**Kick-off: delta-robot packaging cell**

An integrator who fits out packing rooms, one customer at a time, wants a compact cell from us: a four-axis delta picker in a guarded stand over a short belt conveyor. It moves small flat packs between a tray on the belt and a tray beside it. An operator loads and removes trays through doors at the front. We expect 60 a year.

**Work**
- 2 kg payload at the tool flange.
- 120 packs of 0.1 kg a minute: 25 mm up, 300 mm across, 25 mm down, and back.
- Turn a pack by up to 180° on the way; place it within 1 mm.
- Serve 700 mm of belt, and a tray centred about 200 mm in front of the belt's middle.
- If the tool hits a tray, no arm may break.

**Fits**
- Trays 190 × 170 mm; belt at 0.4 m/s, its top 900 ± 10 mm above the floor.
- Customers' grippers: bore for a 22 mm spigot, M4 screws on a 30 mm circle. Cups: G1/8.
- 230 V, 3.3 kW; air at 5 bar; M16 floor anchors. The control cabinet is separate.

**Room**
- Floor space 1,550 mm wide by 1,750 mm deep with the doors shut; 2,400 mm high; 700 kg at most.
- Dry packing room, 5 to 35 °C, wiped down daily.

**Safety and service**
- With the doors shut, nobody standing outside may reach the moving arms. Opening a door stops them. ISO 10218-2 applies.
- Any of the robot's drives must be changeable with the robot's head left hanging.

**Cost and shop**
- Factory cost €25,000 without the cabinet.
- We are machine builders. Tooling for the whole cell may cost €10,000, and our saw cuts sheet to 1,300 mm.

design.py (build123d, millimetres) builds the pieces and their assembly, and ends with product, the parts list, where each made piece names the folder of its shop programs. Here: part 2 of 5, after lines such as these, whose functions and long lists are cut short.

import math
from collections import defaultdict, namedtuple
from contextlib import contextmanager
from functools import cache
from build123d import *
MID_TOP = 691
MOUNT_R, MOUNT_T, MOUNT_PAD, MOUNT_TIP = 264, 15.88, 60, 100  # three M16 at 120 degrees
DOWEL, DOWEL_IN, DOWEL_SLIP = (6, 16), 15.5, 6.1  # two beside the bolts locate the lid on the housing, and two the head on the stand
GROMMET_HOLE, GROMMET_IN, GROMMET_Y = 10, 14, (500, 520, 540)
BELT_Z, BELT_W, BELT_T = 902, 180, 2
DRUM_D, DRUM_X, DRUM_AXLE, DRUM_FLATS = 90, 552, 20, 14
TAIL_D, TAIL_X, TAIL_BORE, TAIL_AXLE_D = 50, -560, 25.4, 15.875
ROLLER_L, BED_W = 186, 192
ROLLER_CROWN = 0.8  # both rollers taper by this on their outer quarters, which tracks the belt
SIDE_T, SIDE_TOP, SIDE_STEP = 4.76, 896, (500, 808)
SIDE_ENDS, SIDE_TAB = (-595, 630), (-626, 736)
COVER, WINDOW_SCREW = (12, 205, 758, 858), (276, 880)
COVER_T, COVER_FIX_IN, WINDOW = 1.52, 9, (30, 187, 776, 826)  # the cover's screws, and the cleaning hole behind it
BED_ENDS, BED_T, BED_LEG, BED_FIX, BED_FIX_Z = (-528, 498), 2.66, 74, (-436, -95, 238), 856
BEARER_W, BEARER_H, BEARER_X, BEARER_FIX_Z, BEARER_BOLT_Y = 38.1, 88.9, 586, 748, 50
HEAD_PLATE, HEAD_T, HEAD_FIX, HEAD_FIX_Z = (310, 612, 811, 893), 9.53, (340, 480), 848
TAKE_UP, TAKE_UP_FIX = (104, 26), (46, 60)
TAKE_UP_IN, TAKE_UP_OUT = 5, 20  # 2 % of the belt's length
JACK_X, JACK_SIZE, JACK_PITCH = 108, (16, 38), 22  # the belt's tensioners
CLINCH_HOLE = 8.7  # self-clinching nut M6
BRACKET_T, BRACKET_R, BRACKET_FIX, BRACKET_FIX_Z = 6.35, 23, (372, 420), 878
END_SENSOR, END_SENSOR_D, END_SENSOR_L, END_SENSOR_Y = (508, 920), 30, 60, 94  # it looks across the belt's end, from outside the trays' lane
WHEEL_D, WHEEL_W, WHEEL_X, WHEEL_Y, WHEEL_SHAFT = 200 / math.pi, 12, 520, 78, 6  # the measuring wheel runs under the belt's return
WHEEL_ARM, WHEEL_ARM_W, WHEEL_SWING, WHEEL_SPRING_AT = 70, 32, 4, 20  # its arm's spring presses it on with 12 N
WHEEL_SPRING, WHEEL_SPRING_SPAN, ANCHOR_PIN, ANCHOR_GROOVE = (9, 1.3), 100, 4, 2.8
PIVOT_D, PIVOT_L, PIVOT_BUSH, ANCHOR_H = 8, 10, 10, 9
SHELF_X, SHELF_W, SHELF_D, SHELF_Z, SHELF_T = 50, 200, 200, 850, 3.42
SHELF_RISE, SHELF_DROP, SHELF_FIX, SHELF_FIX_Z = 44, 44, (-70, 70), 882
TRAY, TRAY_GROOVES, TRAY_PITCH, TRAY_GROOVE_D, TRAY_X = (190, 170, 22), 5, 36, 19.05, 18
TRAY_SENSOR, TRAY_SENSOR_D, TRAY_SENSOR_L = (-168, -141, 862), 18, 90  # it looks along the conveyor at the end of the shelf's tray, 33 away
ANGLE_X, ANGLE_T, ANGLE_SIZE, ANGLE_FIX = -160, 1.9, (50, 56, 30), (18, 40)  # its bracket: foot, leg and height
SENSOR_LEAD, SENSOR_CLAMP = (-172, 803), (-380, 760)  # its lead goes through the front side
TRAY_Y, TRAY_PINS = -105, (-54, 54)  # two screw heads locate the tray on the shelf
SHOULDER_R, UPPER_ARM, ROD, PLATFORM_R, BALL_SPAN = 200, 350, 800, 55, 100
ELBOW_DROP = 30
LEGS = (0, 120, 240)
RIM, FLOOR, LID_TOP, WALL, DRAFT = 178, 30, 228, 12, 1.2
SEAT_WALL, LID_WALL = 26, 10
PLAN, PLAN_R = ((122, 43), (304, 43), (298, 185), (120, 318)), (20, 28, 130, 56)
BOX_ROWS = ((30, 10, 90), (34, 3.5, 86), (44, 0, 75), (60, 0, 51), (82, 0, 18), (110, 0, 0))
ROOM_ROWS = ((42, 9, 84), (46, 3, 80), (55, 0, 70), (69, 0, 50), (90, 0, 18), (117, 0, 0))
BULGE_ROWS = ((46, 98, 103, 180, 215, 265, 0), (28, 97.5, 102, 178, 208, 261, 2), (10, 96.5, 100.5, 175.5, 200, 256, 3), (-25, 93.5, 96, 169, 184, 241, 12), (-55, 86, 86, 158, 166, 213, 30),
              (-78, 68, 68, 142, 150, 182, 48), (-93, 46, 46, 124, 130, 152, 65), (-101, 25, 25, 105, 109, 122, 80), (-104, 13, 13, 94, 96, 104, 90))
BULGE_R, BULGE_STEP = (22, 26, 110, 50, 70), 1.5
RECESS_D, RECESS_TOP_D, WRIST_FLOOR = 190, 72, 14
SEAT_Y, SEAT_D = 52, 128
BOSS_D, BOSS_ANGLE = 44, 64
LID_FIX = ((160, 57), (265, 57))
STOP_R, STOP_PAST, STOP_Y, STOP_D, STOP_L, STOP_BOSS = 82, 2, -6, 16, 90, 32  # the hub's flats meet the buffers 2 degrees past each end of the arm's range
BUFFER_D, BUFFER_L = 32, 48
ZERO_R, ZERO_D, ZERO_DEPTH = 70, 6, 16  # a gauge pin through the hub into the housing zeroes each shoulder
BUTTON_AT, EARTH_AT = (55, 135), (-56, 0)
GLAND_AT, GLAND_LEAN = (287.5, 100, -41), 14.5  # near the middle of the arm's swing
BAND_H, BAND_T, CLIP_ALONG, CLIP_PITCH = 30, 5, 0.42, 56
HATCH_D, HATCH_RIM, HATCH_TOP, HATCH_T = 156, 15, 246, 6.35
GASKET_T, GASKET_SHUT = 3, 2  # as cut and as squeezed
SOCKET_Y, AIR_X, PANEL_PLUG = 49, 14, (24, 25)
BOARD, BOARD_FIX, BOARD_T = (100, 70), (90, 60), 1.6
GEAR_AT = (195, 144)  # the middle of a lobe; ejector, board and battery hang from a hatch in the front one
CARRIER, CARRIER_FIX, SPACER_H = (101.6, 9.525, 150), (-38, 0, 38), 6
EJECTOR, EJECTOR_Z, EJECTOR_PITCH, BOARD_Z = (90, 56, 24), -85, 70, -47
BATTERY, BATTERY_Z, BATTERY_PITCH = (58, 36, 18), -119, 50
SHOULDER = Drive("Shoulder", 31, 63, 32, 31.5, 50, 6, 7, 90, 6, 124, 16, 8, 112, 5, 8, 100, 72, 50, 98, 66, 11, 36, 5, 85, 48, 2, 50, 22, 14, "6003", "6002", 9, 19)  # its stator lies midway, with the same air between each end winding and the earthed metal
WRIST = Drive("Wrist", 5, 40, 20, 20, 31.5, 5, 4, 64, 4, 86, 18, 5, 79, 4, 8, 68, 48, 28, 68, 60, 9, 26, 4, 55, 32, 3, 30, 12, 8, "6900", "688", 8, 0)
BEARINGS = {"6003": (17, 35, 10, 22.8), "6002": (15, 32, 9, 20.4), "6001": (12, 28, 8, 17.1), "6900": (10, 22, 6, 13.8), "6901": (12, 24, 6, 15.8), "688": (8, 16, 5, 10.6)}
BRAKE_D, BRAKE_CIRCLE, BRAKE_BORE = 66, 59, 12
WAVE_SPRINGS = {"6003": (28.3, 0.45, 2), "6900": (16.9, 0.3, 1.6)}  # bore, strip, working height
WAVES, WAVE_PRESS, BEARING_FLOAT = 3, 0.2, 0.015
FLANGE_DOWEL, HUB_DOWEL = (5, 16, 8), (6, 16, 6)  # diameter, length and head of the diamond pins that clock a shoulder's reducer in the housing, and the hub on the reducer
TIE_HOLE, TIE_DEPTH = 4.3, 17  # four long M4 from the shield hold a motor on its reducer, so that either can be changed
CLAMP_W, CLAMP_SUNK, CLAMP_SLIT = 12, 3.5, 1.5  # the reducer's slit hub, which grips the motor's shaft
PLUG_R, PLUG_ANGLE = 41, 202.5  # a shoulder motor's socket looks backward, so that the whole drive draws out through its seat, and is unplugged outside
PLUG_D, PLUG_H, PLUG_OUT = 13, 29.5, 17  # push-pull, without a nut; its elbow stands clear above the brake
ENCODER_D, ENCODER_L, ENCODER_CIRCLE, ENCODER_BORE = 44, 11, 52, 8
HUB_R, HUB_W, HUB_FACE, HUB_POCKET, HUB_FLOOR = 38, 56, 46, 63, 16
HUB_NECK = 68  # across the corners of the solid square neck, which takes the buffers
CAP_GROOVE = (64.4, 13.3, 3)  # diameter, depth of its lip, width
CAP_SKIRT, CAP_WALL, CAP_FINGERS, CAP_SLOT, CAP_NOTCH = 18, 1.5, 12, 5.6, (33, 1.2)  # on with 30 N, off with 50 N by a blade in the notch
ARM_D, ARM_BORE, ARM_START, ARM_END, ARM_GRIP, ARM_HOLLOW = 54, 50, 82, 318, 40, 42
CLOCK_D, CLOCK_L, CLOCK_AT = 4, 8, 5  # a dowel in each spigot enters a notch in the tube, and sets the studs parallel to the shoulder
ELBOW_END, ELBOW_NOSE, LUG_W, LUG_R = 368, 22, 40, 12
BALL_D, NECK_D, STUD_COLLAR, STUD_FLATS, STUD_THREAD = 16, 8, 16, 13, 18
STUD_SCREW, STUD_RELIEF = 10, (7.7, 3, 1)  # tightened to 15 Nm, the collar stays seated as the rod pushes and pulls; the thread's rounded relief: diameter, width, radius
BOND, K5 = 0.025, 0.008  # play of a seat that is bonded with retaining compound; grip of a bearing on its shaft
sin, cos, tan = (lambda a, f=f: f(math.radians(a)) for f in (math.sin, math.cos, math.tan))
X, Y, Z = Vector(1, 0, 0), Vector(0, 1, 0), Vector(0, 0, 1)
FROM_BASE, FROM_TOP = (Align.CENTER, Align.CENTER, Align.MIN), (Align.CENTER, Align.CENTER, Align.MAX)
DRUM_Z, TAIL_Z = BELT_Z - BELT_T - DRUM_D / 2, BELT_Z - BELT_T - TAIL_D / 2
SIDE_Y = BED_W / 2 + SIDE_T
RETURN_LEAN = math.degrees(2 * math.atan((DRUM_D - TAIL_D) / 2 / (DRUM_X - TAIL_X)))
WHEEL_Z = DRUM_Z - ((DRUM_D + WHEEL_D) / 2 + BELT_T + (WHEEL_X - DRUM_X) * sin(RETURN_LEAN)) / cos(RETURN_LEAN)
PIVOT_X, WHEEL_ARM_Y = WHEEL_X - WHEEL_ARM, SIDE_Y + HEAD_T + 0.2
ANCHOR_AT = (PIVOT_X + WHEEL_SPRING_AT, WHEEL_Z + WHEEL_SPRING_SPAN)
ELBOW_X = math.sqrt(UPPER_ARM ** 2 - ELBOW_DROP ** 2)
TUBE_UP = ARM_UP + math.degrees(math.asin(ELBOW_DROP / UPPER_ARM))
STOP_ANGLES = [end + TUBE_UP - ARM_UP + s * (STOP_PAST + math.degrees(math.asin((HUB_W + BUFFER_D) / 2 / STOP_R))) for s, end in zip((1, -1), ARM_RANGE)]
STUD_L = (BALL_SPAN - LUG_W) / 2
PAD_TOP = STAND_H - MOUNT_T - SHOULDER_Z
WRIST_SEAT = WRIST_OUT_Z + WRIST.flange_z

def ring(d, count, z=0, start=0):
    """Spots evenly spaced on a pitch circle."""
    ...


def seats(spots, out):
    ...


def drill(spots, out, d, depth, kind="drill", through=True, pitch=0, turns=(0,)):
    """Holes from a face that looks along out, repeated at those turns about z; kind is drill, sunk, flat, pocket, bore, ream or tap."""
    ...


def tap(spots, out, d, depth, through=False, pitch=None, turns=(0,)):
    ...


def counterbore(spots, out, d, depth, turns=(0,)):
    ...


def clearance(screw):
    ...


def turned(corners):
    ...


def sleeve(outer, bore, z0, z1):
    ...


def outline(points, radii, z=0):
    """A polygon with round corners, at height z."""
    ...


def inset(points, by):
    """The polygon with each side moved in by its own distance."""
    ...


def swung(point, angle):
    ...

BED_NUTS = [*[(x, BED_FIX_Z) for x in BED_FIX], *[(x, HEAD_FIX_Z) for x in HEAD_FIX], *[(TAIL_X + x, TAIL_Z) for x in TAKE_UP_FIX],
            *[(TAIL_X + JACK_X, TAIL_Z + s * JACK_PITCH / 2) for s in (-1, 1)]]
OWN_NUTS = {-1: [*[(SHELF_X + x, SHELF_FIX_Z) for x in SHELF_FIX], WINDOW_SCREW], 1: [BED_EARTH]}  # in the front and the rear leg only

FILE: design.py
def side_plate(side):
    with BuildPart() as piece:
        with BuildSketch():
            left, right = SIDE_ENDS
            corners = [(SIDE_TAB[0], MID_TOP), (right, MID_TOP), (right, SIDE_STEP[1]), SIDE_STEP, (SIDE_STEP[0], SIDE_TOP), (left, SIDE_TOP), (left, SIDE_TAB[1]), SIDE_TAB]
            add(Face(outline(corners, [3] * 8)))
            with Locations((TAIL_X + (TAKE_UP_IN - TAKE_UP_OUT) / 2, TAIL_Z)):
                SlotCenterToCenter(TAKE_UP_IN + TAKE_UP_OUT, 12.4, mode=Mode.SUBTRACT)
            with Locations(*BED_NUTS, *OWN_NUTS[side]):
                Circle(clearance(6) / 2, mode=Mode.SUBTRACT)
            with Locations(*[(s * BEARER_X, BEARER_FIX_Z) for s in (-1, 1)]):
                Circle(clearance(10) / 2, mode=Mode.SUBTRACT)
        extrude(amount=SIDE_T)
    return piece.part


def make_rear_side():
    with BuildPart() as piece:
        add(side_plate(1))
        drill([(WHEEL_X, WHEEL_Z, SIDE_T)], Z, WHEEL_SHAFT + 2 * WHEEL_SWING, SIDE_T)
        tap([(PIVOT_X, WHEEL_Z, SIDE_T)], Z, 6, SIDE_T, True)
    return piece.part


def cover_spots(z):
    left, right, low, _ = COVER
    return [(x, y, z) for x in (left + COVER_FIX_IN, right - COVER_FIX_IN) for y in (low + COVER_FIX_IN, WINDOW[3] + COVER_FIX_IN)]


def make_front_side():
    with BuildPart() as piece:
        add(side_plate(-1))
        with BuildSketch():
            with Locations((sum(WINDOW[:2]) / 2, sum(WINDOW[2:]) / 2)):
                RectangleRounded(WINDOW[1] - WINDOW[0], WINDOW[3] - WINDOW[2], 3)
        extrude(amount=SIDE_T, mode=Mode.SUBTRACT)
        drill([(*SENSOR_LEAD, SIDE_T)], Z, GROMMET_HOLE, SIDE_T)
        tap([*cover_spots(SIDE_T), *[(ANGLE_X + x, TRAY_SENSOR[2], SIDE_T) for x in ANGLE_FIX]], Z, 4, SIDE_T, True)
    return piece.part


def make_window_cover():
    """It is notched round the shelf."""
    left, right, low, high = COVER
    x, z = SHELF_X + SHELF_W / 2 + 3, SHELF_Z - SHELF_T - 2
    with BuildPart() as piece:
        with BuildSketch():
            add(Face(outline([(left, low), (right, low), (right, high), (x, high), (x, z), (left, z)], [3] * 6)))
        extrude(amount=COVER_T)
        drill(cover_spots(COVER_T), Z, clearance(4), COVER_T)
    return piece.part


def make_bed():
    with BuildPart() as piece:
        with BuildSketch(Plane.YZ.offset(BED_ENDS[0])):
            for less, mode in ((0, Mode.ADD), (BED_T, Mode.SUBTRACT)):
                y, r = BED_W / 2 - less, 2 * BED_T - less
                add(Face(outline([(-y, -BED_LEG), (y, -BED_LEG), (y, -less), (-y, -less)], (0, 0, r, r))), mode=mode)
        extrude(amount=BED_ENDS[1] - BED_ENDS[0])
        for s in (-1, 1):
            drill([(x, s * BED_W / 2, z - BELT_Z + BELT_T) for x, z in BED_NUTS + OWN_NUTS[s]], Y * s, CLINCH_HOLE, BED_T)
    return piece.part


def make_bearer():
    with BuildPart() as piece:
        Box(BEARER_W, BED_W, BEARER_H, align=FROM_BASE)
        drill([(0, s * BEARER_BOLT_Y, BEARER_H) for s in (-1, 1)], Z, clearance(8), BEARER_H)
        for s in (-1, 1):
            tap([(0, s * BED_W / 2, BEARER_FIX_Z - MID_TOP)], Y * s, 10, 24)
    return piece.part


def make_head_plate():
    x0, x1, z0, z1 = HEAD_PLATE
    with BuildPart() as piece:
        with BuildSketch():
            add(Face(outline([(x0, z0), (x1 - 24, z0), (x1, z0 + 24), (x1, z1), (x0, z1)], [4] * 5)))
            with Locations((DRUM_X, DRUM_Z)):
                RectangleRounded(DRUM_AXLE + 0.4, DRUM_FLATS + 0.4, 2, mode=Mode.SUBTRACT)
        extrude(amount=HEAD_T)
        drill([(x, HEAD_FIX_Z, HEAD_T) for x in HEAD_FIX], Z, clearance(6), HEAD_T)
        tap([(x, BRACKET_FIX_Z, HEAD_T) for x in BRACKET_FIX], Z, 6, HEAD_T, True)
        tap([(*ANCHOR_AT, HEAD_T)], Z, 5, HEAD_T, True)
    return piece.part


def both_ends(half):
    """The corners of a section that is the same at both ends, from those of its upper half."""
    return [(c[0], -c[1], *c[2:]) for c in half[::-1]] + half


def crowned(d):
    return [(d, ROLLER_L / 4), (d - ROLLER_CROWN, ROLLER_L / 2, 0.5)]


def make_drum_shell():
    return turned(both_ends([*crowned(DRUM_D), (DRUM_AXLE + 0.1, ROLLER_L / 2), (DRUM_AXLE + 0.1, 75), (76, 75)]))


def make_drum_stator():
    end = SIDE_Y + HEAD_T - 0.3
    with BuildPart() as piece:
        Cylinder(DRUM_AXLE / 2, 2 * end)
        Cylinder(37, 149.8)
        with Locations(*[(0, s * DRUM_FLATS, k * (SIDE_Y + 10)) for s in (-1, 1) for k in (-1, 1)]):
            Box(30, DRUM_FLATS, 20, mode=Mode.SUBTRACT)
        for s in (-1, 1):
            counterbore([(0, 0, s * end)], Z * s, 8, 20)
        counterbore([(0, 0, -end)], -Z, 5.5, 45)  # the lead's way through the rear journal
    return piece.part


def make_drum_gland():
    with BuildPart() as piece:
        add(turned([(5.1, -16), (8, -16), (8, 0), (13, 0), (13, 1.5), (11, 1.5), (11, 20, 2), (5.1, 20)]))
        with BuildSketch(Plane.XY.offset(1.5)):
            RegularPolygon(6, 6, major_radius=False)
            Circle(2.55, mode=Mode.SUBTRACT)
        extrude(amount=8)
    return piece.part


AXLE_CAP = [(9, 0), (48, 0, 0.5), (48, 8, 2), (26, 8), (22, 4), (9, 4)]


def make_axle_cap():
    return turned(AXLE_CAP)


def tail_roller_section():
    end, (_, seat, width, _) = ROLLER_L / 2, BEARINGS["6001"]
    return both_ends([*crowned(TAIL_D), (seat + BOND, end, 0.5), (seat + BOND, end - width), (TAIL_BORE, end - width)])


def make_tail_roller():
    return turned(tail_roller_section())


def tail_axle_section():
    bore, _, width, _ = BEARINGS["6001"]
    return both_ends([(TAIL_AXLE_D, ROLLER_L / 2 - width), (bore, ROLLER_L / 2 - width), (bore, SIDE_Y, 0.5), (0, SIDE_Y)])


def make_tail_axle():
    with BuildPart() as piece:
        add(turned(tail_axle_section()))
        for s in (-1, 1):
            tap([(0, 0, s * SIDE_Y)], Z * s, 6, 14)
    return piece.part


def make_take_up_plate():
    with BuildPart() as piece:
        with BuildSketch():
            with Locations((TAKE_UP[0] / 2 - 14, 0)):
                RectangleRounded(*TAKE_UP, 4)
            first, last = TAKE_UP_FIX[0] - TAKE_UP_IN, TAKE_UP_FIX[1] + TAKE_UP_OUT
            with Locations(((first + last) / 2, 0)):
                SlotCenterToCenter(last - first, 7, mode=Mode.SUBTRACT)
        extrude(amount=HEAD_T)
        drill([(0, 0, HEAD_T)], Z, clearance(6), HEAD_T)
    return piece.part


def make_jack_block():
    with BuildPart() as piece:
        with BuildSketch():
            RectangleRounded(*JACK_SIZE, 2)
        extrude(amount=HEAD_T)
        drill([(0, s * JACK_PITCH / 2, HEAD_T) for s in (-1, 1)], Z, clearance(6), HEAD_T)
        tap([(JACK_SIZE[0] / 2, 0, HEAD_T / 2)], X, 5, JACK_SIZE[0], True)
    return piece.part


def make_belt():
    with BuildPart() as piece:
        with BuildSketch():
            for out, mode in ((BELT_T, Mode.ADD), (0, Mode.SUBTRACT)):
                drum, tail = ([Vector(x, z) + Vector(cos(a), sin(a)) * (d / 2 + out) for a in angles] for x, z, d, angles in
                              ((DRUM_X, DRUM_Z, DRUM_D, (-90 - RETURN_LEAN, 0, 90)), (TAIL_X, TAIL_Z, TAIL_D, (90, 180, 270 - RETURN_LEAN))))
                add(Face(Wire([Edge.make_three_point_arc(*drum), Edge.make_line(drum[2], tail[0]), Edge.make_three_point_arc(*tail), Edge.make_line(tail[2], drum[0])])), mode=mode)
        extrude(amount=BELT_W / 2, both=True)
    return piece.part


def make_sensor_bracket():
    x, z = END_SENSOR
    with BuildPart() as piece:
        with BuildSketch():
            left, knee, right, low = BRACKET_FIX[0] - 18, BRACKET_FIX[1] + 18, x + BRACKET_R, BRACKET_FIX_Z - 14
            add(Face(outline([(left, low), (knee, low), (knee + 22, z - BRACKET_R), (right, z - BRACKET_R), (right, z + BRACKET_R), (left, z + BRACKET_R)], (5, 5, 5, 18, 18, 8))))
        extrude(amount=BRACKET_T)
        drill([(fix, BRACKET_FIX_Z, BRACKET_T) for fix in BRACKET_FIX], Z, clearance(6), BRACKET_T)
        drill([(x, z, BRACKET_T)], Z, END_SENSOR_D + 0.5, BRACKET_T)
    return piece.part


def make_end_sensor():
    return turned([(0, 1), (END_SENSOR_D - 6, 1), (END_SENSOR_D - 6, 0), (END_SENSOR_D, 0, 1), (END_SENSOR_D, END_SENSOR_L, 1), (0, END_SENSOR_L)])


def make_wheel_arm():
    """Its pivot lies at the origin."""
    with BuildPart() as piece:
        with BuildSketch():
            with Locations((WHEEL_ARM / 2, 0)):
                SlotCenterToCenter(WHEEL_ARM, WHEEL_ARM_W)
        extrude(amount=HEAD_T)
        drill([(0, 0, HEAD_T)], Z, PIVOT_BUSH, HEAD_T, "ream")
        tap([(WHEEL_SPRING_AT, 0, HEAD_T)], Z, 5, HEAD_T, True)
        tap([(WHEEL_ARM, 0, HEAD_T)], Z, 20, HEAD_T, True, 1.5)
    return piece.part


def make_pivot_screw():
    with BuildPart() as piece:
        add(turned([(0, -9.5), (6, -9.5, 0.6), (6, 0), (PIVOT_D - 0.02, 0), (PIVOT_D - 0.02, PIVOT_L), (13, PIVOT_L), (13, PIVOT_L + 5.5, 0.6), (0, PIVOT_L + 5.5)]))
        with BuildSketch(Plane.XY.offset(PIVOT_L + 5.5)):
            RegularPolygon(2, 6, major_radius=False)
        extrude(amount=-3.3, mode=Mode.SUBTRACT)
    return piece.part


def make_spring_anchor():
    with BuildPart() as piece:
        groove = [(d, ANCHOR_H + z) for d, z in both_ends([(ANCHOR_GROOVE, 0.9), (ANCHOR_PIN, 0.9)])]
        add(turned([(0, -7), (5, -7, 0.5), (5, 0), (ANCHOR_PIN, 0), *groove, (ANCHOR_PIN, ANCHOR_H + 3, 0.5), (0, ANCHOR_H + 3)]))
        with BuildSketch():
            RegularPolygon(4, 6, major_radius=False)
        extrude(amount=3)
    return piece.part


def make_wheel_spring():
    """Along z between two anchors, with an eye at each end."""
    d, wire = WHEEL_SPRING
    eye = (WHEEL_SPRING_SPAN + ANCHOR_GROOVE - d) / 2 + wire
    with BuildPart() as piece:
        add(sleeve(d, d - 2 * wire, 2.5 - eye, eye - 2.5))  # 44 coils, drawn as their sleeve
        with Locations(*seats([(0, 0, s * eye) for s in (-1, 1)], X)):
            add(sleeve(d, d - 2 * wire, -wire / 2, wire / 2))
    return piece.part


def make_belt_encoder():
    return turned([(WHEEL_SHAFT + 0.1, -HEAD_T), (20, -HEAD_T), (20, 0), (38, 0, 0.5), (38, 34, 2), (0, 34), (0, 20), (WHEEL_SHAFT + 0.1, 20)])


def make_measuring_wheel():
    near = WHEEL_Y + WHEEL_W / 2 - WHEEL_ARM_Y
    return turned([(0, near - WHEEL_W), (WHEEL_D, near - WHEEL_W, 1), (WHEEL_D, near, 1), (WHEEL_SHAFT, near), (WHEEL_SHAFT, 19.9), (0, 19.9)])


def make_shelf():
    t = SHELF_T
    with BuildPart() as piece:
        with BuildSketch(Plane.YZ):
            corners = [(0, SHELF_RISE), (-t, SHELF_RISE), (-t, 0), (-SHELF_D, 0), (-SHELF_D, -SHELF_DROP), (t - SHELF_D, -SHELF_DROP), (t - SHELF_D, -t), (0, -t)]
            add(Face(outline(corners, (0, 0, t, 2 * t, 0, 0, t, 2 * t))))
        extrude(amount=SHELF_W / 2, both=True)
        drill([(x, 0, SHELF_FIX_Z - SHELF_Z) for x in SHELF_FIX], Y, clearance(6), t)
        drill([(x, TRAY_Y, 0) for x in TRAY_PINS], Z, CLINCH_HOLE, t)
    return piece.part


def make_tray():
    with BuildPart() as piece:
        with BuildSketch():
            RectangleRounded(*TRAY[:2], 6)
        extrude(amount=TRAY[2])
        with Locations((0, 0, TRAY[2])), GridLocations(TRAY_PITCH, 0, TRAY_GROOVES, 1):
            Cylinder(TRAY_GROOVE_D / 2, TRAY[1], rotation=(90, 0, 0), mode=Mode.SUBTRACT)
        counterbore([(x, 0, 0) for x in TRAY_PINS], -Z, 10.6, 7)
    return piece.part


def make_tray_sensor():
    """It looks along +z."""
    d, end = TRAY_SENSOR_D, TRAY_SENSOR_L
    return turned([(0, 0), (d, 0, 1), (d, end, 1), (d - 4, end), (d - 4, end - 1), (0, end - 1)])


def make_sensor_angle():
    """Its foot lies on z = 0 and runs along +x; its leg stands on x = 0."""
    t, (foot, leg, height) = ANGLE_T, ANGLE_SIZE
    with BuildPart() as piece:
        with BuildSketch(Plane.XZ):
            add(Face(outline([(0, 0), (foot, 0), (foot, t), (t, t), (t, leg), (0, leg)], (2 * t, 0, 0, t, 0, 0))))
        extrude(amount=height / 2, both=True)
        drill([(x, 0, t) for x in ANGLE_FIX], Z, clearance(4), t)
        drill([(t, 0, -TRAY_SENSOR[1] - SIDE_Y)], X, TRAY_SENSOR_D + 0.5, t)
    return piece.part


# ---- housing and lid ----
def plan(z, by=0, back=0, seat=0):
    """The three-lobed outline at height z, moved in by `by` and by the draft from the rim; seat: further at the drives' walls."""
    by += abs(RIM - z) * tan(DRAFT)
    tip = Vector(*PLAN[3]) + (Vector(*PLAN[2]) - Vector(*PLAN[3])).normalized() * back
    corners = [swung(p, leg) for leg in LEGS for p in (*PLAN[:3], (tip.X, tip.Y))]
    return outline(inset(corners, [by + seat, by, by, by] * 3), [PLAN_R[0] + by, *[max(r - by, 6) for r in PLAN_R[1:]]] * 3, z)


def lobed_box(rows, wall=0):
    seat = SEAT_WALL - wall if wall else 0
    sections = [plan(z, by + wall, back, seat) for z, by, back in rows]
    return Solid.make_loft(sections[:3]).fuse(Solid.make_loft(sections[2:]), Solid.make_loft([sections[-1], plan(RIM, wall, 0, seat)], ruled=True))


def bulge(wall=0):
    """The belly round one drive; with a wall, the room in it."""
    sections = []
    for k, (z, outer, inner, shoulder, inner_shoulder, tip, slope) in enumerate(BULGE_ROWS[:7] if wall else BULGE_ROWS):
        z += wall * (sin(slope) if k else 1)
        face = PLAN[0][1] + BULGE_STEP + (RIM - z) * tan(DRAFT) + SEAT_WALL * bool(wall)
        corners = [(SHOULDER_R - inner, face), (SHOULDER_R + outer, face), (SHOULDER_R + outer * 0.95, shoulder), (SHOULDER_R - inner * 0.15, tip), (SHOULDER_R - inner, inner_shoulder)]
        by = wall * cos(slope)
        sections.append(outline(inset(corners, [0, by, by, by, by]), [max(r * inner / 101 - by, 2.5) for r in BULGE_R], z))
    return Solid.make_loft(sections)


def around(point, z):
    return [(*swung(point, leg), z) for leg in LEGS]


BOSS_AT = swung((MOUNT_R, 0), BOSS_ANGLE)


def dowel_spots(z):
    return around(swung((MOUNT_R - DOWEL_IN, 0), BOSS_ANGLE), z)[::2]


def housing_skin(stock=0):
    """The housing's outside, with that stock on the rim."""
    with BuildPart() as piece:
        add(lobed_box(BOX_ROWS))
        if stock:
            extrude(Face(plan(RIM)), stock, Z)
        with PolarLocations(0, 3):
            add(bulge())
        with Locations((0, 0, FLOOR)):
            Cone(RECESS_D / 2, RECESS_TOP_D / 2, WRIST_SEAT - WRIST_FLOOR - FLOOR, align=FROM_BASE, mode=Mode.SUBTRACT)
    return piece.part


def housing_room(stock=0):
    """What the core leaves, with that stock on the rim and the wrist's seat."""
    seat, flare = WRIST_SEAT + stock, 2 * WALL + 6
    with BuildPart() as room:
        add(lobed_box(ROOM_ROWS, WALL))
        if stock:
            extrude(Face(plan(RIM, WALL, 0, SEAT_WALL - WALL)), stock, Z)
        with PolarLocations(0, 3):
            add(bulge(WALL))
        add(turned([(0, FLOOR + 2), (RECESS_D + flare - 2.6, FLOOR + 2), (WRIST.flange_d + 14, WRIST_SEAT - 8), (WRIST.flange_d + 12 - stock / 4, seat), (0, seat)]), mode=Mode.SUBTRACT)
        with Locations(*around(BOSS_AT, FLOOR + 8)):
            Cone(BOSS_D / 2 + (height := RIM - FLOOR + 4) * tan(1.5), BOSS_D / 2, height, align=FROM_BASE, mode=Mode.SUBTRACT)
        with Locations((*EARTH_AT, seat)):
            Cone(11.5, 10 - stock / 30, 45 + stock, align=FROM_TOP, mode=Mode.SUBTRACT)
        with PolarLocations(0, 3), Locations(*seats([on_seat(STOP_R, a, STOP_Y + STOP_L + 8) for a in STOP_ANGLES], Y)):
            Cone(STOP_BOSS / 2 + 2, STOP_BOSS / 2, 26, align=FROM_TOP, mode=Mode.SUBTRACT)
    return room.part


def on_seat(radius, angle, y=SEAT_Y):
    return (SHOULDER_R + radius * cos(angle), y, radius * sin(angle))


def clip_seat():
    """Where the band's clip stands on a lobe's back; z looks out of the wall and y up."""
    tip, root = Vector(*PLAN[3]), Vector(*swung(PLAN[0], 120))
    way = (root - tip).normalized()
    return Plane(tip + (root - tip) * CLIP_ALONG + Z * RIM, x_dir=way, z_dir=way.cross(Z))


def gland_seat():
    """On the first belly's outer flank."""
    return Plane(GLAND_AT, z_dir=(cos(GLAND_LEAN), 0, -sin(GLAND_LEAN)))


def make_housing():
    d, clip, gland = SHOULDER, clip_seat(), gland_seat()
    seat = turned([(0, -SEAT_WALL - 1), (d.body_d, -SEAT_WALL - 1), (d.body_d, 0, 1), (SEAT_D, 0), (SEAT_D, 10), (0, 10)])
    with BuildPart() as piece:
        add(housing_skin(), clean=False)
        add(housing_room(), clean=False, mode=Mode.SUBTRACT)
        with PolarLocations(0, 3), Locations(*seats([on_seat(0, 0)], -Y)):
            add(seat, clean=False, mode=Mode.SUBTRACT)
        tap([on_seat(d.fix_circle / 2, 45 * k + 22.5) for k in range(d.fix_count)], -Y, d.fix_screw, 14, turns=LEGS)
        drill([on_seat(d.fix_circle / 2, 0)], -Y, FLANGE_DOWEL[0] + BOND, FLANGE_DOWEL[1] - FLANGE_DOWEL[2], "ream", False, turns=LEGS)
        drill([on_seat(STOP_R, a, PLAN[0][1]) for a in STOP_ANGLES], -Y, STOP_D + BOND, STOP_Y + STOP_L - PLAN[0][1], "bore", False, turns=LEGS)
        drill([on_seat(ZERO_R, TUBE_UP, PLAN[0][1])], -Y, ZERO_D, ZERO_DEPTH, "ream", False, turns=LEGS)
        tap([clip.origin - Z * CLIP_PITCH / 2], clip.z_dir, 4, WALL + 2, True, turns=LEGS)
        add(turned([(0, WRIST_SEAT - WRIST_FLOOR), (WRIST.nose_d, WRIST_SEAT - WRIST_FLOOR), (WRIST.nose_d, WRIST_SEAT - 1), (WRIST.nose_d + 2, WRIST_SEAT), (0, WRIST_SEAT)]), clean=False, mode=Mode.SUBTRACT)
        tap(fix_spots(WRIST, WRIST_SEAT), Z, WRIST.fix_screw, 9)
        tap([(*EARTH_AT, WRIST_SEAT)], Z, 6, 21)
        tap([(*BOSS_AT, RIM)], Z, 16, 38, turns=LEGS)
        drill(dowel_spots(RIM), Z, DOWEL[0], DOWEL[1] / 2, "ream", False)
        tap([(*at, RIM) for at in LID_FIX], Z, 6, 15, turns=LEGS)
        tap([(*BUTTON_AT, FLOOR + WALL)], Z, 16, WALL, True, 1)
        counterbore([gland.origin + gland.z_dir * 3], gland.z_dir, 19, 3)
        tap([gland.origin], gland.z_dir, 12, WALL + 2, True, 1.5)
    return piece.part


HATCHES = ((0, 0), swung(GEAR_AT, LEGS[2]))


def hatch_spots(z):
    return ring(HATCH_D - HATCH_RIM, 6, z)


def lid_skin(stock=0):
    """The lid's outside, with that stock on the rim, the pads and the hatches."""
    def collar(d, top):
        return turned([(0, LID_TOP - 2), (d + 8, LID_TOP - 2), (d + 8, LID_TOP), (d, LID_TOP + 4, 0, -4), (d - 2 * (top - LID_TOP - 4) * tan(2), top), (0, top)])

    with BuildPart() as piece:
        add(Solid.make_loft([plan(RIM), plan(LID_TOP - 6), plan(LID_TOP - 2, 1.5), plan(LID_TOP, 5)], ruled=True))
        if stock:
            extrude(Face(plan(RIM)), stock, -Z)
        with Locations(*around(BOSS_AT, 0)):
            add(collar(BOSS_D + 6, PAD_TOP + stock))
        with Locations(*HATCHES):
            add(collar(HATCH_D + 1, HATCH_TOP + stock))
    return piece.part


def lid_room(stock=0):
    under, seat, opening = LID_TOP - LID_WALL, SEAT_WALL - WALL, HATCH_D - 2 * HATCH_RIM
    with BuildPart() as room:
        add(Solid.make_loft([plan(RIM, WALL, 0, seat), plan(under - 4, WALL, 0, seat), plan(under, WALL + 4, 0, seat)], ruled=True))
        if stock:
            extrude(Face(plan(RIM, WALL, 0, seat)), stock, -Z)
        with Locations(*HATCHES):
            add(turned([(0, under - 1), (opening + 2, under - 1), (opening + 2 - 2 * (HATCH_TOP + stock - under + 1) * tan(2), HATCH_TOP + stock), (0, HATCH_TOP + stock)]))
        with Locations(*around(BOSS_AT, 0)):
            add(turned([(0, RIM - stock), (BOSS_D - 2 * stock * tan(2), RIM - stock), (BOSS_D + 2 * (under + 1 - RIM) * tan(2), under + 1), (0, under + 1)]), mode=Mode.SUBTRACT)
    return room.part


def make_lid():
    with BuildPart() as piece:
        add(lid_skin())
        add(lid_room(), mode=Mode.SUBTRACT)
        drill(around(BOSS_AT, PAD_TOP), Z, clearance(16), PAD_TOP - RIM)
        drill(dowel_spots(PAD_TOP), Z, DOWEL[0], DOWEL[1] / 2, "ream", False)
        drill(dowel_spots(RIM), -Z, DOWEL_SLIP, DOWEL[1] / 2 + 2, through=False)
        spots = [spot for at in LID_FIX for spot in around(at, LID_TOP)]
        counterbore(spots, Z, 11, 7)
        drill(spots, Z, clearance(6), LID_TOP - RIM)
        tap([Vector(spot) + at for at in HATCHES for spot in hatch_spots(HATCH_TOP)], Z, 4, 10)
        tap([clip_seat().origin + Z * CLIP_PITCH / 2], clip_seat().z_dir, 4, WALL + 2, True, turns=LEGS)
    return piece.part


def make_seal_band():
    low, high = RIM - BAND_H / 2, RIM + BAND_H / 2
    with BuildPart() as piece:
        add(Solid.make_loft([plan(z, -out) for z, out in ((low, BAND_T - 2), (low + 3, BAND_T), (RIM - 3, BAND_T), (RIM, BAND_T - 1.5), (RIM + 3, BAND_T), (high - 3, BAND_T), (high, BAND_T - 2))], ruled=True))
        add(Solid.make_loft([plan(z) for z in (low, RIM, high)], ruled=True), mode=Mode.SUBTRACT)
    return piece.part


def make_band_clip():
    sunk, end = CLIP_PITCH / 2 * tan(DRAFT) - 0.2, CLIP_PITCH / 2 + 8
    with BuildPart() as piece:
        with BuildSketch(Plane.YZ):
            half = [(BAND_H / 2 + 1, BAND_T), (BAND_H / 2 + 1, -sunk), (end, -sunk), (end, 2), (BAND_H / 2 + 6, 2), (BAND_H / 2 + 1, BAND_T + 6)]
            Polygon(*half, *[(-y, z) for y, z in half[::-1]], align=None)
        extrude(amount=7, both=True)
        drill([(0, s * CLIP_PITCH / 2, 2) for s in (-1, 1)], Z, clearance(4), 3)
    return piece.part


def hatch_sheet(thickness, opening=0):
    with BuildPart() as piece:
        add(sleeve(HATCH_D, opening, 0, thickness))
        drill(hatch_spots(thickness), Z, clearance(4), thickness)
    return piece.part


def make_hatch_gasket():
    return hatch_sheet(GASKET_T, HATCH_D - 2 * HATCH_RIM)


def make_service_plate():
    with BuildPart() as piece:
        add(hatch_sheet(HATCH_T))
        tap([(0, s * SOCKET_Y, HATCH_T) for s in (-1, 1)], Z, 25, HATCH_T, True, 1.5)
    return piece.part


def air_spots(z):
    """Over the ejector's supply and exhaust ports."""
    return [(s * AIR_X, (CARRIER[1] + EJECTOR[2]) / 2, z) for s in (-1, 1)]


def make_gear_plate():
    with BuildPart() as piece:
        add(hatch_sheet(HATCH_T))
        drill([(x, 0, HATCH_T) for x in CARRIER_FIX], Z, clearance(4), HATCH_T)
        tap(air_spots(HATCH_T), Z, 12, HATCH_T, True, 1)
    return piece.part


def gear_spots(name):
    """Where the ejector, the battery or the board is screwed to the carrier, as (x, z)."""
    return {"Ejector": [(s * EJECTOR_PITCH / 2, EJECTOR_Z) for s in (-1, 1)], "Battery": [(s * BATTERY_PITCH / 2, BATTERY_Z) for s in (-1, 1)],
            "Brake board": [(s * BOARD_FIX[0] / 2, BOARD_Z + k * BOARD_FIX[1] / 2) for s in (-1, 1) for k in (-1, 1)]}[name]


def make_gear_carrier():
    with BuildPart() as piece:
        Box(*CARRIER, align=FROM_TOP)
        tap([(x, 0, 0) for x in CARRIER_FIX], Z, 4, 12)
        tap([(x, CARRIER[1] / 2, z) for name in ("Ejector", "Battery", "Brake board") for x, z in gear_spots(name)], Y, 3, CARRIER[1], True)
    return piece.part


def make_panel_socket():
    with BuildPart() as piece:
        add(turned([(0, -8), (16, -8), (16, -16), (22, -16), (22, -9), (25, -9), (25, 0), (28, 0), (28, 28, 1), (22, 28), (22, 12), (0, 12)]))
        with BuildSketch():
            RegularPolygon(16, 6, major_radius=False)
        extrude(amount=6)
        with Locations((10.5, 0, 12)):
            Box(3, 3, 14, align=FROM_BASE)
    return piece.part


def make_panel_plug():
    """The inner harness ends in it, under the plate."""
    d, end = PANEL_PLUG[0], -16 - PANEL_PLUG[1]
    return turned([(0, end), (d, end, 2), (d, -16), (15.9, -16), (15.9, -8.1, 0.5), (0, -8.1)])


def bulkhead(head):
    """A push-in union for 8 mm tube through the plate, with that head on it."""
    with BuildPart() as piece:
        add(turned([(8, -20), (10.5, -20), (10.5, -8), (12, -8), (12, 0), *head, (5, -10), (8, -10)]))
        with BuildSketch():
            RegularPolygon(8, 6, major_radius=False)
            Circle(2.5, mode=Mode.SUBTRACT)
        extrude(amount=4)
    return piece.part


def make_air_inlet():
    return bulkhead([(14, 0), (14, 18, 1), (8, 18), (8, 4), (5, 4)])


def make_silencer():
    return bulkhead([(14, 0), (14, 30, 2), (0, 30), (0, 27), (5, 27)])


def make_hose_gland():
    with BuildPart() as piece:
        add(turned([(6.2, -8), (12, -8), (12, 0), (14, 0), (14, 6), (16, 6), (16, 20, 3), (6.2, 20)]))
        with BuildSketch():
            RegularPolygon(7.5, 6, major_radius=False)
            Circle(3.1, mode=Mode.SUBTRACT)
        extrude(amount=3)
    return piece.part


def make_release_button():
    return turned([(0, -30), (14, -30), (14, -12), (16, -12), (16, 0), (20, 0), (20, 3, 1), (13, 3), (13, 5), (0, 5)])


def make_buffer():
    return turned([(STOP_D + 0.1, 0), (BUFFER_D, 0, 1), (BUFFER_D, BUFFER_L, 1), (STOP_D + 0.1, BUFFER_L)])

def make_earth_lug():
    with BuildPart() as piece:
        Cylinder(5.5, 1.5, align=FROM_BASE)
        with Locations((5, 0, 0)):
            Box(10, 4, 1.5, align=FROM_BASE)
        with Locations((13, 0, 2.5)):
            Cylinder(2.4, 11, rotation=(0, 90, 0))
        drill([(0, 0, 1.5)], Z, 6.4, 1.5)
    return piece.part


def unit_on_ears(size, pitch):
    with BuildPart() as piece:
        Box(*size, align=FROM_BASE)
        Box(12, pitch + 10, 3, align=FROM_BASE)
        drill([(0, s * pitch / 2, 3) for s in (-1, 1)], Z, clearance(3), 3)
    return piece.part


def make_ejector():
    return unit_on_ears(EJECTOR, EJECTOR_PITCH)


def make_battery():
    return unit_on_ears(BATTERY, BATTERY_PITCH)


def make_brake_board():
    with BuildPart() as piece:
        with BuildSketch():
            Rectangle(*BOARD)
            with GridLocations(*BOARD_FIX, 2, 2):
                Circle(1.6, mode=Mode.SUBTRACT)
        extrude(amount=BOARD_T)
    return piece.part


# ---- drives ----
Stack = namedtuple("Stack", "front_z wall_z stator_z motor_end rear_z shield_end encoder_z shield_circle")


def stack(d):
    """Heights along a drive's axis."""
    wall, end = d.body_z + d.front_wall, d.body_z + d.motor_l
    return Stack(wall - BEARINGS[d.front][2], wall, wall + d.winding_gap, end, end - 3, end + d.shield_t, end + d.shield_t + d.brake_l, (d.motor_d + d.stator_d) / 2)


def output_spots(d, z=0):
    """The output's bolt circle; on the shoulder its first place takes the dowel (ISO 9409-1-50-7-M6)."""
    return ring(d.out_circle, 8, z)[1:] if d is SHOULDER else ring(d.out_circle, d.out_count, z, 45)


def fix_spots(d, z):
    return ring(d.fix_circle, d.fix_count, z, 22.5 * (d is SHOULDER))


def tie_spots(d, z):
    return ring(stack(d).shield_circle, 4, z)


def clamp_spot(d, y):
    """On the axis of the screw that draws the sun's hub shut."""
    return (d.input_d / 2 + 0.75 * d.clamp_screw, y, d.body_z - CLAMP_SUNK - CLAMP_W / 2)


def flatted_bore(d, z0, z1):
    with BuildPart() as piece:
        with Locations((0, 0, z0)):
            Cylinder(d / 2, z1 - z0, align=FROM_BASE)
        split(bisect_by=Plane.YZ.offset(d / 2 - 1), keep=Keep.BOTTOM)
    return piece.part


def seal_seat(d):
    """Diameter and height of the O-ring on the pilot that enters the housing."""
    return (d.body_d, d.flange_z + d.flange_t + 6.5) if d is SHOULDER else (d.nose_d, d.flange_z - 6.5)


def reducer_case(d):
    back, floor = d.flange_z + d.flange_t, d.body_z - CLAMP_SUNK - CLAMP_W - 0.5
    seal_d, seal_z = seal_seat(d)
    groove = [(seal_d - less, seal_z + s * 1.35) for less, s in ((0.02, -1), (3.22, -1), (3.22, 1), (0.02, 1))]
    with BuildPart() as piece:
        add(turned([(d.out_d + 0.1, d.nose_z), (d.nose_d - 0.02, d.nose_z, 0.5), *groove * (d is WRIST), (d.nose_d - 0.02, d.flange_z), (d.flange_d, d.flange_z, 0.5), (d.flange_d, back, 0.5), (d.body_d - 0.02, back),
                    *groove * (d is SHOULDER), (d.body_d - 0.02, d.body_z, 1), (d.spigot_d, d.body_z), (d.spigot_d, floor), (d.input_d + 10.1, floor), (d.input_d + 10.1, d.out_l + 0.1), (d.out_d + 0.1, d.out_l + 0.1)]))
        drill(fix_spots(d, back), Z, clearance(d.fix_screw), d.flange_t)
        if d is SHOULDER:
            drill([(d.fix_circle / 2, 0, back)], Z, FLANGE_DOWEL[0] + 0.03, d.flange_t, "ream")
        counterbore(tie_spots(d, d.body_z), Z, 4, TIE_DEPTH)
        drill([clamp_spot(d, -d.body_d / 2)], -Y, 2 * d.clamp_screw - 0.5, d.body_d / 2)  # the key's way to the clamp
    return piece.part


def reducer_output(d):
    with BuildPart() as piece:
        add(turned([(0, 5), (d.pilot, 5), (d.pilot, 0, 0.3), (d.out_d, 0, 0.5), (d.out_d, d.out_l), (0, d.out_l)]))
        counterbore(output_spots(d), -Z, d.out_screw, 12)
        if d is SHOULDER:
            counterbore([(d.out_circle / 2, 0, 0)], -Z, 6, 7)
    return piece.part


def reducer_sun(d):
    top = d.body_z - CLAMP_SUNK
    with BuildPart() as piece:
        add(sleeve(d.input_d + 10, 0, d.out_l + 0.3, top))
        add(sleeve(d.clamp_d, 0, top - CLAMP_W, top))
        counterbore([(0, 0, top)], Z, d.input_d, 19.5)
        with Locations((d.clamp_d / 4, 0, top - CLAMP_W)):
            Box(d.clamp_d / 2, CLAMP_SLIT, CLAMP_W, align=FROM_BASE, mode=Mode.SUBTRACT)
            Box(d.clamp_d / 2, d.clamp_d, 1, align=FROM_TOP, mode=Mode.SUBTRACT)
        mouth = [clamp_spot(d, -d.clamp_d / 2)]
        counterbore(mouth, -Y, 2 * d.clamp_screw - 0.5, d.clamp_d / 2 - d.clamp_screw)
        drill(mouth, -Y, clearance(d.clamp_screw), d.clamp_d / 2)
        drill(mouth, -Y, d.clamp_screw, d.clamp_d)
    return piece.part


def wave_seat(d):
    """The height of the lip that the wave spring stands on."""
    return stack(d).front_z - WAVE_SPRINGS[d.front][2]


def wave_spring(d):
    """One turn with a gap, sprung into the bearing's seat; its troughs press into the lip at z = 0, and its crests bear on the outer ring."""
    outer, (bore, t, height) = BEARINGS[d.front][1] + 0.05, WAVE_SPRINGS[d.front]
    rise = lambda a: (height + WAVE_PRESS - t) * (1 - cos(WAVES * a)) / 2 - WAVE_PRESS
    edges = [Edge.make_spline([Vector(swung((size / 2, 0, rise(a)), a)) for a in range(35, 390, 5)]) for size in (bore, outer)]
    with BuildPart() as piece:
        add(Solid.extrude(Face.make_surface_from_curves(*edges), Z * t))
    return piece.part


def motor_housing_section(d):
    s, seat, lip = stack(d), BEARINGS[d.front][1] + BEARING_FLOAT, int(WAVE_SPRINGS[d.front][0])
    return [(lip, d.body_z - 2.8), (d.spigot_d - 0.02, d.body_z - 2.8, 0.5), (d.spigot_d - 0.02, d.body_z), (d.motor_d, d.body_z, 0.5), (d.motor_d, s.motor_end, 0.5), (d.stator_d, s.motor_end, 0.5),
            (d.stator_d, s.stator_z), (d.stator_d - 4, s.stator_z), (d.stator_d - 4, s.wall_z), (seat, s.wall_z, 0.5), (seat, wave_seat(d)), (lip, wave_seat(d))]


def motor_socket(d):
    """Its x is the way the lead leaves the plug. The wrist's opens into the free room behind the winding."""
    if d is SHOULDER:
        return Pos(swung((PLUG_R, 0, stack(d).shield_end), PLUG_ANGLE)) * Rot(0, 0, PLUG_ANGLE + 90)
    return Rot(0, 0, PLUG_ANGLE) * frame((d.motor_d / 2, 0, stack(d).motor_end - 10), X, -Z)


def encoder_seat(d):
    """The wrist's encoder lies between the shield's screws, with its socket opposite the motor's."""
    return Pos(0, 0, stack(d).encoder_z) * Rot(0, 0, 0 if d is SHOULDER else PLUG_ANGLE - 90)


def motor_housing(d):
    s = stack(d)
    with BuildPart() as piece:
        add(turned(motor_housing_section(d)))
        for z, out in ((s.motor_end, Z), (d.body_z, -Z)):
            drill(tie_spots(d, z), out, TIE_HOLE, d.motor_l / 2)
        tap(ring(s.shield_circle, 4, s.motor_end, 45), Z, 3, 9)
        if d is WRIST:
            tap([motor_socket(d).position], Plane(motor_socket(d)).z_dir, 12, 8, True, 1)
    return piece.part


def shield_section(d):
    s, seat, width = stack(d), BEARINGS[d.rear][1] + BOND, BEARINGS[d.rear][2]
    return [(seat, s.rear_z, 0.5), (d.stator_d - 0.03, s.rear_z, 0.5), (d.stator_d - 0.03, s.motor_end), (d.motor_d, s.motor_end, 0.5), (d.motor_d, s.shield_end, 0.5), (seat - 3, s.shield_end), (seat - 3, s.rear_z + width), (seat, s.rear_z + width)]


def shield(d):
    s = stack(d)
    with BuildPart() as piece:
        add(turned(shield_section(d)))
        drill(ring(s.shield_circle, 4, s.shield_end, 45), Z, clearance(3), d.shield_t)
        drill(tie_spots(d, s.shield_end), Z, TIE_HOLE, d.shield_t)
        if d.brake_l:
            tap(ring(BRAKE_CIRCLE, 3, s.shield_end, 30), Z, 3, d.shield_t + 3, True)
            tap([motor_socket(d).position], Z, 12, d.shield_t + 3, True, 1)
        else:
            tap(ring(ENCODER_CIRCLE, 2, s.shield_end, encoder_seat(d).orientation.Z), Z, 3, 6)
    return piece.part


def rotor_z(d):
    return stack(d).stator_z + 4, stack(d).stator_z + d.stator_l - 4


def rotor_shaft_section(d, stock=0):
    """With that much on the diameters of the seats for the bearings and the encoder."""
    s, (front, _, _, front_ring), (rear, _, width, rear_ring) = stack(d), BEARINGS[d.front], BEARINGS[d.rear]
    front, rear, encoder = front + K5 + stock, rear + K5 + stock, ENCODER_BORE - BOND + stock
    start, (low, high), end = d.body_z - 22, rotor_z(d), s.encoder_z + ENCODER_L - 3
    past = s.rear_z + width + 1
    tail = [(rear, past, 0.5), (BRAKE_BORE - 0.02, past), (BRAKE_BORE - 0.02, s.encoder_z - 1, 0.5), (encoder, s.encoder_z - 1)] if d.brake_l else [(rear, past), (encoder, past + 1)]
    return [(0, start), (d.input_d - 0.02, start, 0.5), (d.input_d - 0.02, s.front_z - 1), (front, s.front_z - 1, 0.5), (front, s.wall_z), (int(front_ring), s.wall_z), (int(front_ring), s.stator_z),
            (d.rotor_seat + 3, s.stator_z), (d.rotor_seat + 3, low), (d.rotor_seat - 0.04, low), (d.rotor_seat - 0.04, high, 0.5), (int(rear_ring), high), (int(rear_ring), s.rear_z), (rear, s.rear_z), *tail, (encoder, end, 0.5), (0, end)]


def shaft_flats(d):
    """The brake's flat: (distance from the axis, from, to)."""
    s = stack(d)
    return [(BRAKE_BORE / 2 - 1.02, s.shield_end + 1, s.encoder_z - 1)] * bool(d.brake_l)


def rotor_shaft(d):
    with BuildPart() as piece:
        add(turned(rotor_shaft_section(d)))
        for x, z0, z1 in shaft_flats(d):
            with Locations((x + 2, 0, z0)):
                Box(4, 20, z1 - z0, align=FROM_BASE, mode=Mode.SUBTRACT)
    return piece.part


def stator(d):
    z0, z1, bore = stack(d).stator_z, stack(d).stator_z + d.stator_l, d.rotor_d + 1.2
    return turned([(bore + 3, z0), (d.stator_d - 0.05, z0), (d.stator_d - 0.05, z1 - 4), (d.stator_d - 5, z1 - 4), (d.stator_d - 5, z1, 1.5), (bore + 3, z1, 1.5), (bore + 3, z1 - 4), (bore, z1 - 4), (bore, z0 + 4), (bore + 3, z0 + 4)])


def rotor(d):
    return sleeve(d.rotor_d, d.rotor_seat, *rotor_z(d))


def make_shoulder_motor_housing():
    return motor_housing(SHOULDER)


def make_wrist_motor_housing():
    return motor_housing(WRIST)


def make_shoulder_shield():
    return shield(SHOULDER)


def make_wrist_shield():
    return shield(WRIST)


def make_shoulder_rotor_shaft():
    return rotor_shaft(SHOULDER)


def make_wrist_rotor_shaft():
    return rotor_shaft(WRIST)


def make_brake_magnet():
    top = SHOULDER.brake_l
    with BuildPart() as piece:
        add(turned([(22, 0), (BRAKE_D, 0), (BRAKE_D, top, 1), (22, top), (22, 6.2), (54.4, 6.2), (54.4, 2.8), (22, 2.8)]))
        drill(ring(BRAKE_CIRCLE, 3, top, 30), Z, clearance(3), top)
        counterbore(ring(ENCODER_CIRCLE, 2, top), Z, 3, 7)
        with Locations((0, -BRAKE_D / 2 - 2, 11)):
            Box(12, 8, 10)
    return piece.part


def make_brake_disc():
    with BuildPart() as piece:
        add(turned([(0, 1.5), (20, 1.5), (20, 3), (54, 3), (54, 6), (20, 6), (20, 14), (0, 14)]))
        add(flatted_bore(BRAKE_BORE, 0, 15), mode=Mode.SUBTRACT)
    return piece.part


def make_encoder_case():
    with BuildPart() as piece:
        with BuildSketch():
            SlotCenterToCenter(ENCODER_CIRCLE, 7)
        extrude(amount=3)
        add(sleeve(ENCODER_D, 0, 0, ENCODER_L))
        add(turned([(0, 0), (14.2, 0), (14.2, 4.8), (34.4, 4.8), (34.4, 7.2), (14.2, 7.2), (14.2, ENCODER_L - 2), (0, ENCODER_L - 2)]), mode=Mode.SUBTRACT)
        drill(ring(ENCODER_CIRCLE, 2, 3), Z, clearance(3), 3)
        with Locations((0, -ENCODER_D / 2 - 2, 7)):
            Box(16, 8, 7)
    return piece.part


def make_encoder_disc():
    return turned([(ENCODER_BORE, 1), (14, 1), (14, 5), (34, 5), (34, 7), (14, 7), (14, ENCODER_L - 3), (ENCODER_BORE, ENCODER_L - 3)])


def make_motor_socket():
    with BuildPart() as piece:
        add(turned([(0, -6), (12, -6), (12, 0), (12.5, 0), (12.5, 15), (9, 15), (9, 8), (0, 8)]))
        with BuildSketch():
            RegularPolygon(7.5, 6, major_radius=False)
        extrude(amount=4)
    return piece.part


def make_motor_plug():
    with BuildPart() as piece:
        add(turned([(0, 8.1), (8.9, 8.1, 0.5), (8.9, 15), (PLUG_D, 15), (PLUG_D, PLUG_H + PLUG_D / 2, 1.5), (0, PLUG_H + PLUG_D / 2)]))
        with Locations(*seats([(0, 0, PLUG_H)], X)):
            Cylinder(5, PLUG_OUT, align=FROM_BASE)
    return piece.part


# ---- upper arm: x along the tube, y along the shoulder's axis ----
def hub_outline():
    lean = math.degrees(math.acos(HUB_R / math.hypot(HUB_FACE, HUB_W / 2)) + math.atan2(HUB_W / 2, HUB_FACE))
    low, high = [Vector(HUB_R * cos(lean), s * HUB_R * sin(lean)) for s in (-1, 1)]
    face = [Vector(HUB_FACE, s * HUB_W / 2) for s in (-1, 1)]
    return Face(Wire([Edge.make_line(*pair) for pair in ((low, face[0]), face, (face[1], high))] + [Edge.make_three_point_arc(high, (-HUB_R, 0), low)]))


def hub_spots(y):
    return [(x, y, -z) for x, z, _ in output_spots(SHOULDER)]


def make_hub():
    with BuildPart() as piece:
        extrude(Plane.XZ * hub_outline(), HUB_W / 2, both=True)
        with BuildSketch(Plane.YZ.offset(HUB_FACE)):
            Rectangle(HUB_W, HUB_W)
            Circle(HUB_NECK / 2, mode=Mode.INTERSECT)
        extrude(amount=ARM_START - HUB_FACE)
        with Locations(*seats([(0, 0, 0)], X)):
            add(turned([(0, ARM_START), (ARM_BORE - 0.2, ARM_START), (ARM_BORE - 0.2, ARM_START + ARM_GRIP, 0.5), (0, ARM_START + ARM_GRIP)]))
        with Locations(*seats([(0, HUB_W / 2, 0)], Y)):
            add(turned([(0, 0), (SHOULDER.pilot - 0.02, 0), (SHOULDER.pilot - 0.02, 4, 0.5), (0, 4)]))
        drill([(ARM_START + ARM_GRIP, 0, 0)], X, ARM_HOLLOW, ARM_GRIP, "pocket", False)
        drill([(ARM_START + CLOCK_AT, ARM_BORE / 2, 0)], Y, CLOCK_D, CLOCK_L - 2, "ream")
        drill([(ZERO_R, HUB_W / 2, 0)], Y, ZERO_D, HUB_W, "ream")
        drill([(0, -HUB_W / 2, 0)], -Y, HUB_POCKET, HUB_W - HUB_FLOOR, "pocket", False)
        with Locations(*seats([(0, -HUB_W / 2, 0)], Y)):
            add(sleeve(CAP_GROOVE[0], 0, CAP_GROOVE[1], CAP_GROOVE[1] + CAP_GROOVE[2]), mode=Mode.SUBTRACT)
        drill(hub_spots(HUB_W / 2), Y, clearance(6), HUB_FLOOR)
        drill([(SHOULDER.out_circle / 2, HUB_W / 2, 0)], Y, HUB_DOWEL[0] + BOND, HUB_FLOOR, "ream")
    return piece.part


# the barb leads in at 15 degrees, and its back of 30 degrees lies on the groove's lip
CAP_NECK, CAP_BARB, CAP_FOOT = HUB_POCKET - 0.1, HUB_POCKET + 0.8, 0.1 - CAP_GROOVE[1]
CAP_CREST = CAP_FOOT - (CAP_BARB - CAP_NECK) / 2 / tan(30)
HUB_CAP = [(CAP_NECK - 2 * CAP_WALL, -CAP_SKIRT), (CAP_BARB - 2 * (CAP_SKIRT + CAP_CREST - 0.5) * tan(15), -CAP_SKIRT), (CAP_BARB, CAP_CREST - 0.5), (CAP_BARB, CAP_CREST), (CAP_NECK, CAP_FOOT), (CAP_NECK, 0),
           (72, 0), (72, 2), (64, 6, 0, 4), (0, 6), (0, 2), (CAP_NECK - 2 * CAP_WALL, 2)]


def make_hub_cap():
    with BuildPart() as piece:
        add(turned(HUB_CAP))
        with PolarLocations(CAP_NECK / 2, CAP_FINGERS):
            Box(10, CAP_SLOT, CAP_SKIRT, align=FROM_TOP, mode=Mode.SUBTRACT)
        with BuildSketch():
            with Locations((CAP_NOTCH[0] + CAP_SLOT, 0)):
                SlotOverall(2 * CAP_SLOT, CAP_SLOT)
        extrude(amount=CAP_NOTCH[1], mode=Mode.SUBTRACT)
    return piece.part


def make_arm_tube():
    with BuildPart() as piece:
        add(sleeve(ARM_D, ARM_BORE, ARM_START, ARM_END))
        with BuildSketch(Plane.XZ):
            with Locations((0, ARM_START), (0, ARM_END)):
                SlotCenterToCenter(2 * CLOCK_AT + 1, CLOCK_D + 0.04, rotation=90)
        extrude(amount=ARM_D, mode=Mode.SUBTRACT)
    return piece.part


def elbow_front():
    """The elbow seen along the tube: the tube's circle and the lug under it."""
    with BuildSketch() as sketch:
        Circle(ARM_D / 2)
        Rectangle(LUG_W, ELBOW_DROP + LUG_R, align=(Align.CENTER, Align.MAX))
        fillet([v for v in sketch.vertices() if abs(abs(v.X) - LUG_W / 2) < 0.01 and v.Y > -ARM_D / 2], 9)
    return sketch.sketch


def elbow_side():
    low = -ELBOW_DROP - LUG_R
    corners = [(ARM_END - ARM_GRIP, -ARM_D / 2 - 0.5), (ELBOW_X - 21, -ARM_D / 2 - 0.5), (ELBOW_X - 6, low), (ELBOW_X + 9, low), (ELBOW_END, -20), (ELBOW_END, ARM_D / 2 + 0.5), (ARM_END - ARM_GRIP, ARM_D / 2 + 0.5)]
    return Face(outline(corners, (0, 9, LUG_R, LUG_R, 20, ELBOW_NOSE, 0)))


def make_elbow():
    with BuildPart() as piece:
        extrude(Plane.YZ.offset(ARM_END) * elbow_front(), ELBOW_END - ARM_END, X)
        extrude(Plane.XZ * elbow_side(), ARM_D, both=True, mode=Mode.INTERSECT)
        with Locations(*seats([(0, 0, 0)], X)):
            add(turned([(0, ARM_END - ARM_GRIP), (ARM_BORE - 0.2, ARM_END - ARM_GRIP, 0.5), (ARM_BORE - 0.2, ARM_END), (0, ARM_END)]))
        drill([(ARM_END - ARM_GRIP, 0, 0)], -X, ARM_HOLLOW, ARM_GRIP + 32, "pocket", False)
        drill([(ARM_END - CLOCK_AT, ARM_BORE / 2, 0)], Y, CLOCK_D, CLOCK_L - 2, "ream")
        tap([(ELBOW_X, LUG_W / 2, -ELBOW_DROP)], Y, STUD_SCREW, LUG_W, True)
    return piece.part


def stud_section():
    r, blend = BALL_D / 2, 2
    rise = math.sqrt((r + blend) ** 2 - (NECK_D / 2 + blend) ** 2)
    touch = (2 * r * (NECK_D / 2 + blend) / (r + blend), STUD_L - r * rise / (r + blend))
    root, width, corner = STUD_RELIEF
    relief = [(STUD_SCREW, -width), (root + 2 * corner, -width), (root, corner - width, 0, -corner), (root, -corner), (root + 2 * corner, 0, 0, -corner)]
    return [(0, -STUD_THREAD), (STUD_SCREW, -STUD_THREAD, 1.1), *relief, (STUD_COLLAR, 0, 0.3), (STUD_COLLAR, 7), (NECK_D, 21), (NECK_D, STUD_L - rise),
            (*touch, 0, -blend), (BALL_D, STUD_L, 0, r), (0, STUD_L + r, 0, r)]


def make_ball_stud():
    with BuildPart() as piece:
        add(turned(stud_section()))
        with Locations(*[(s * (STUD_FLATS / 2 + 2), 0, 2) for s in (-1, 1)]):
            Box(4, 20, 12, align=FROM_BASE, mode=Mode.SUBTRACT)
    return piece.part
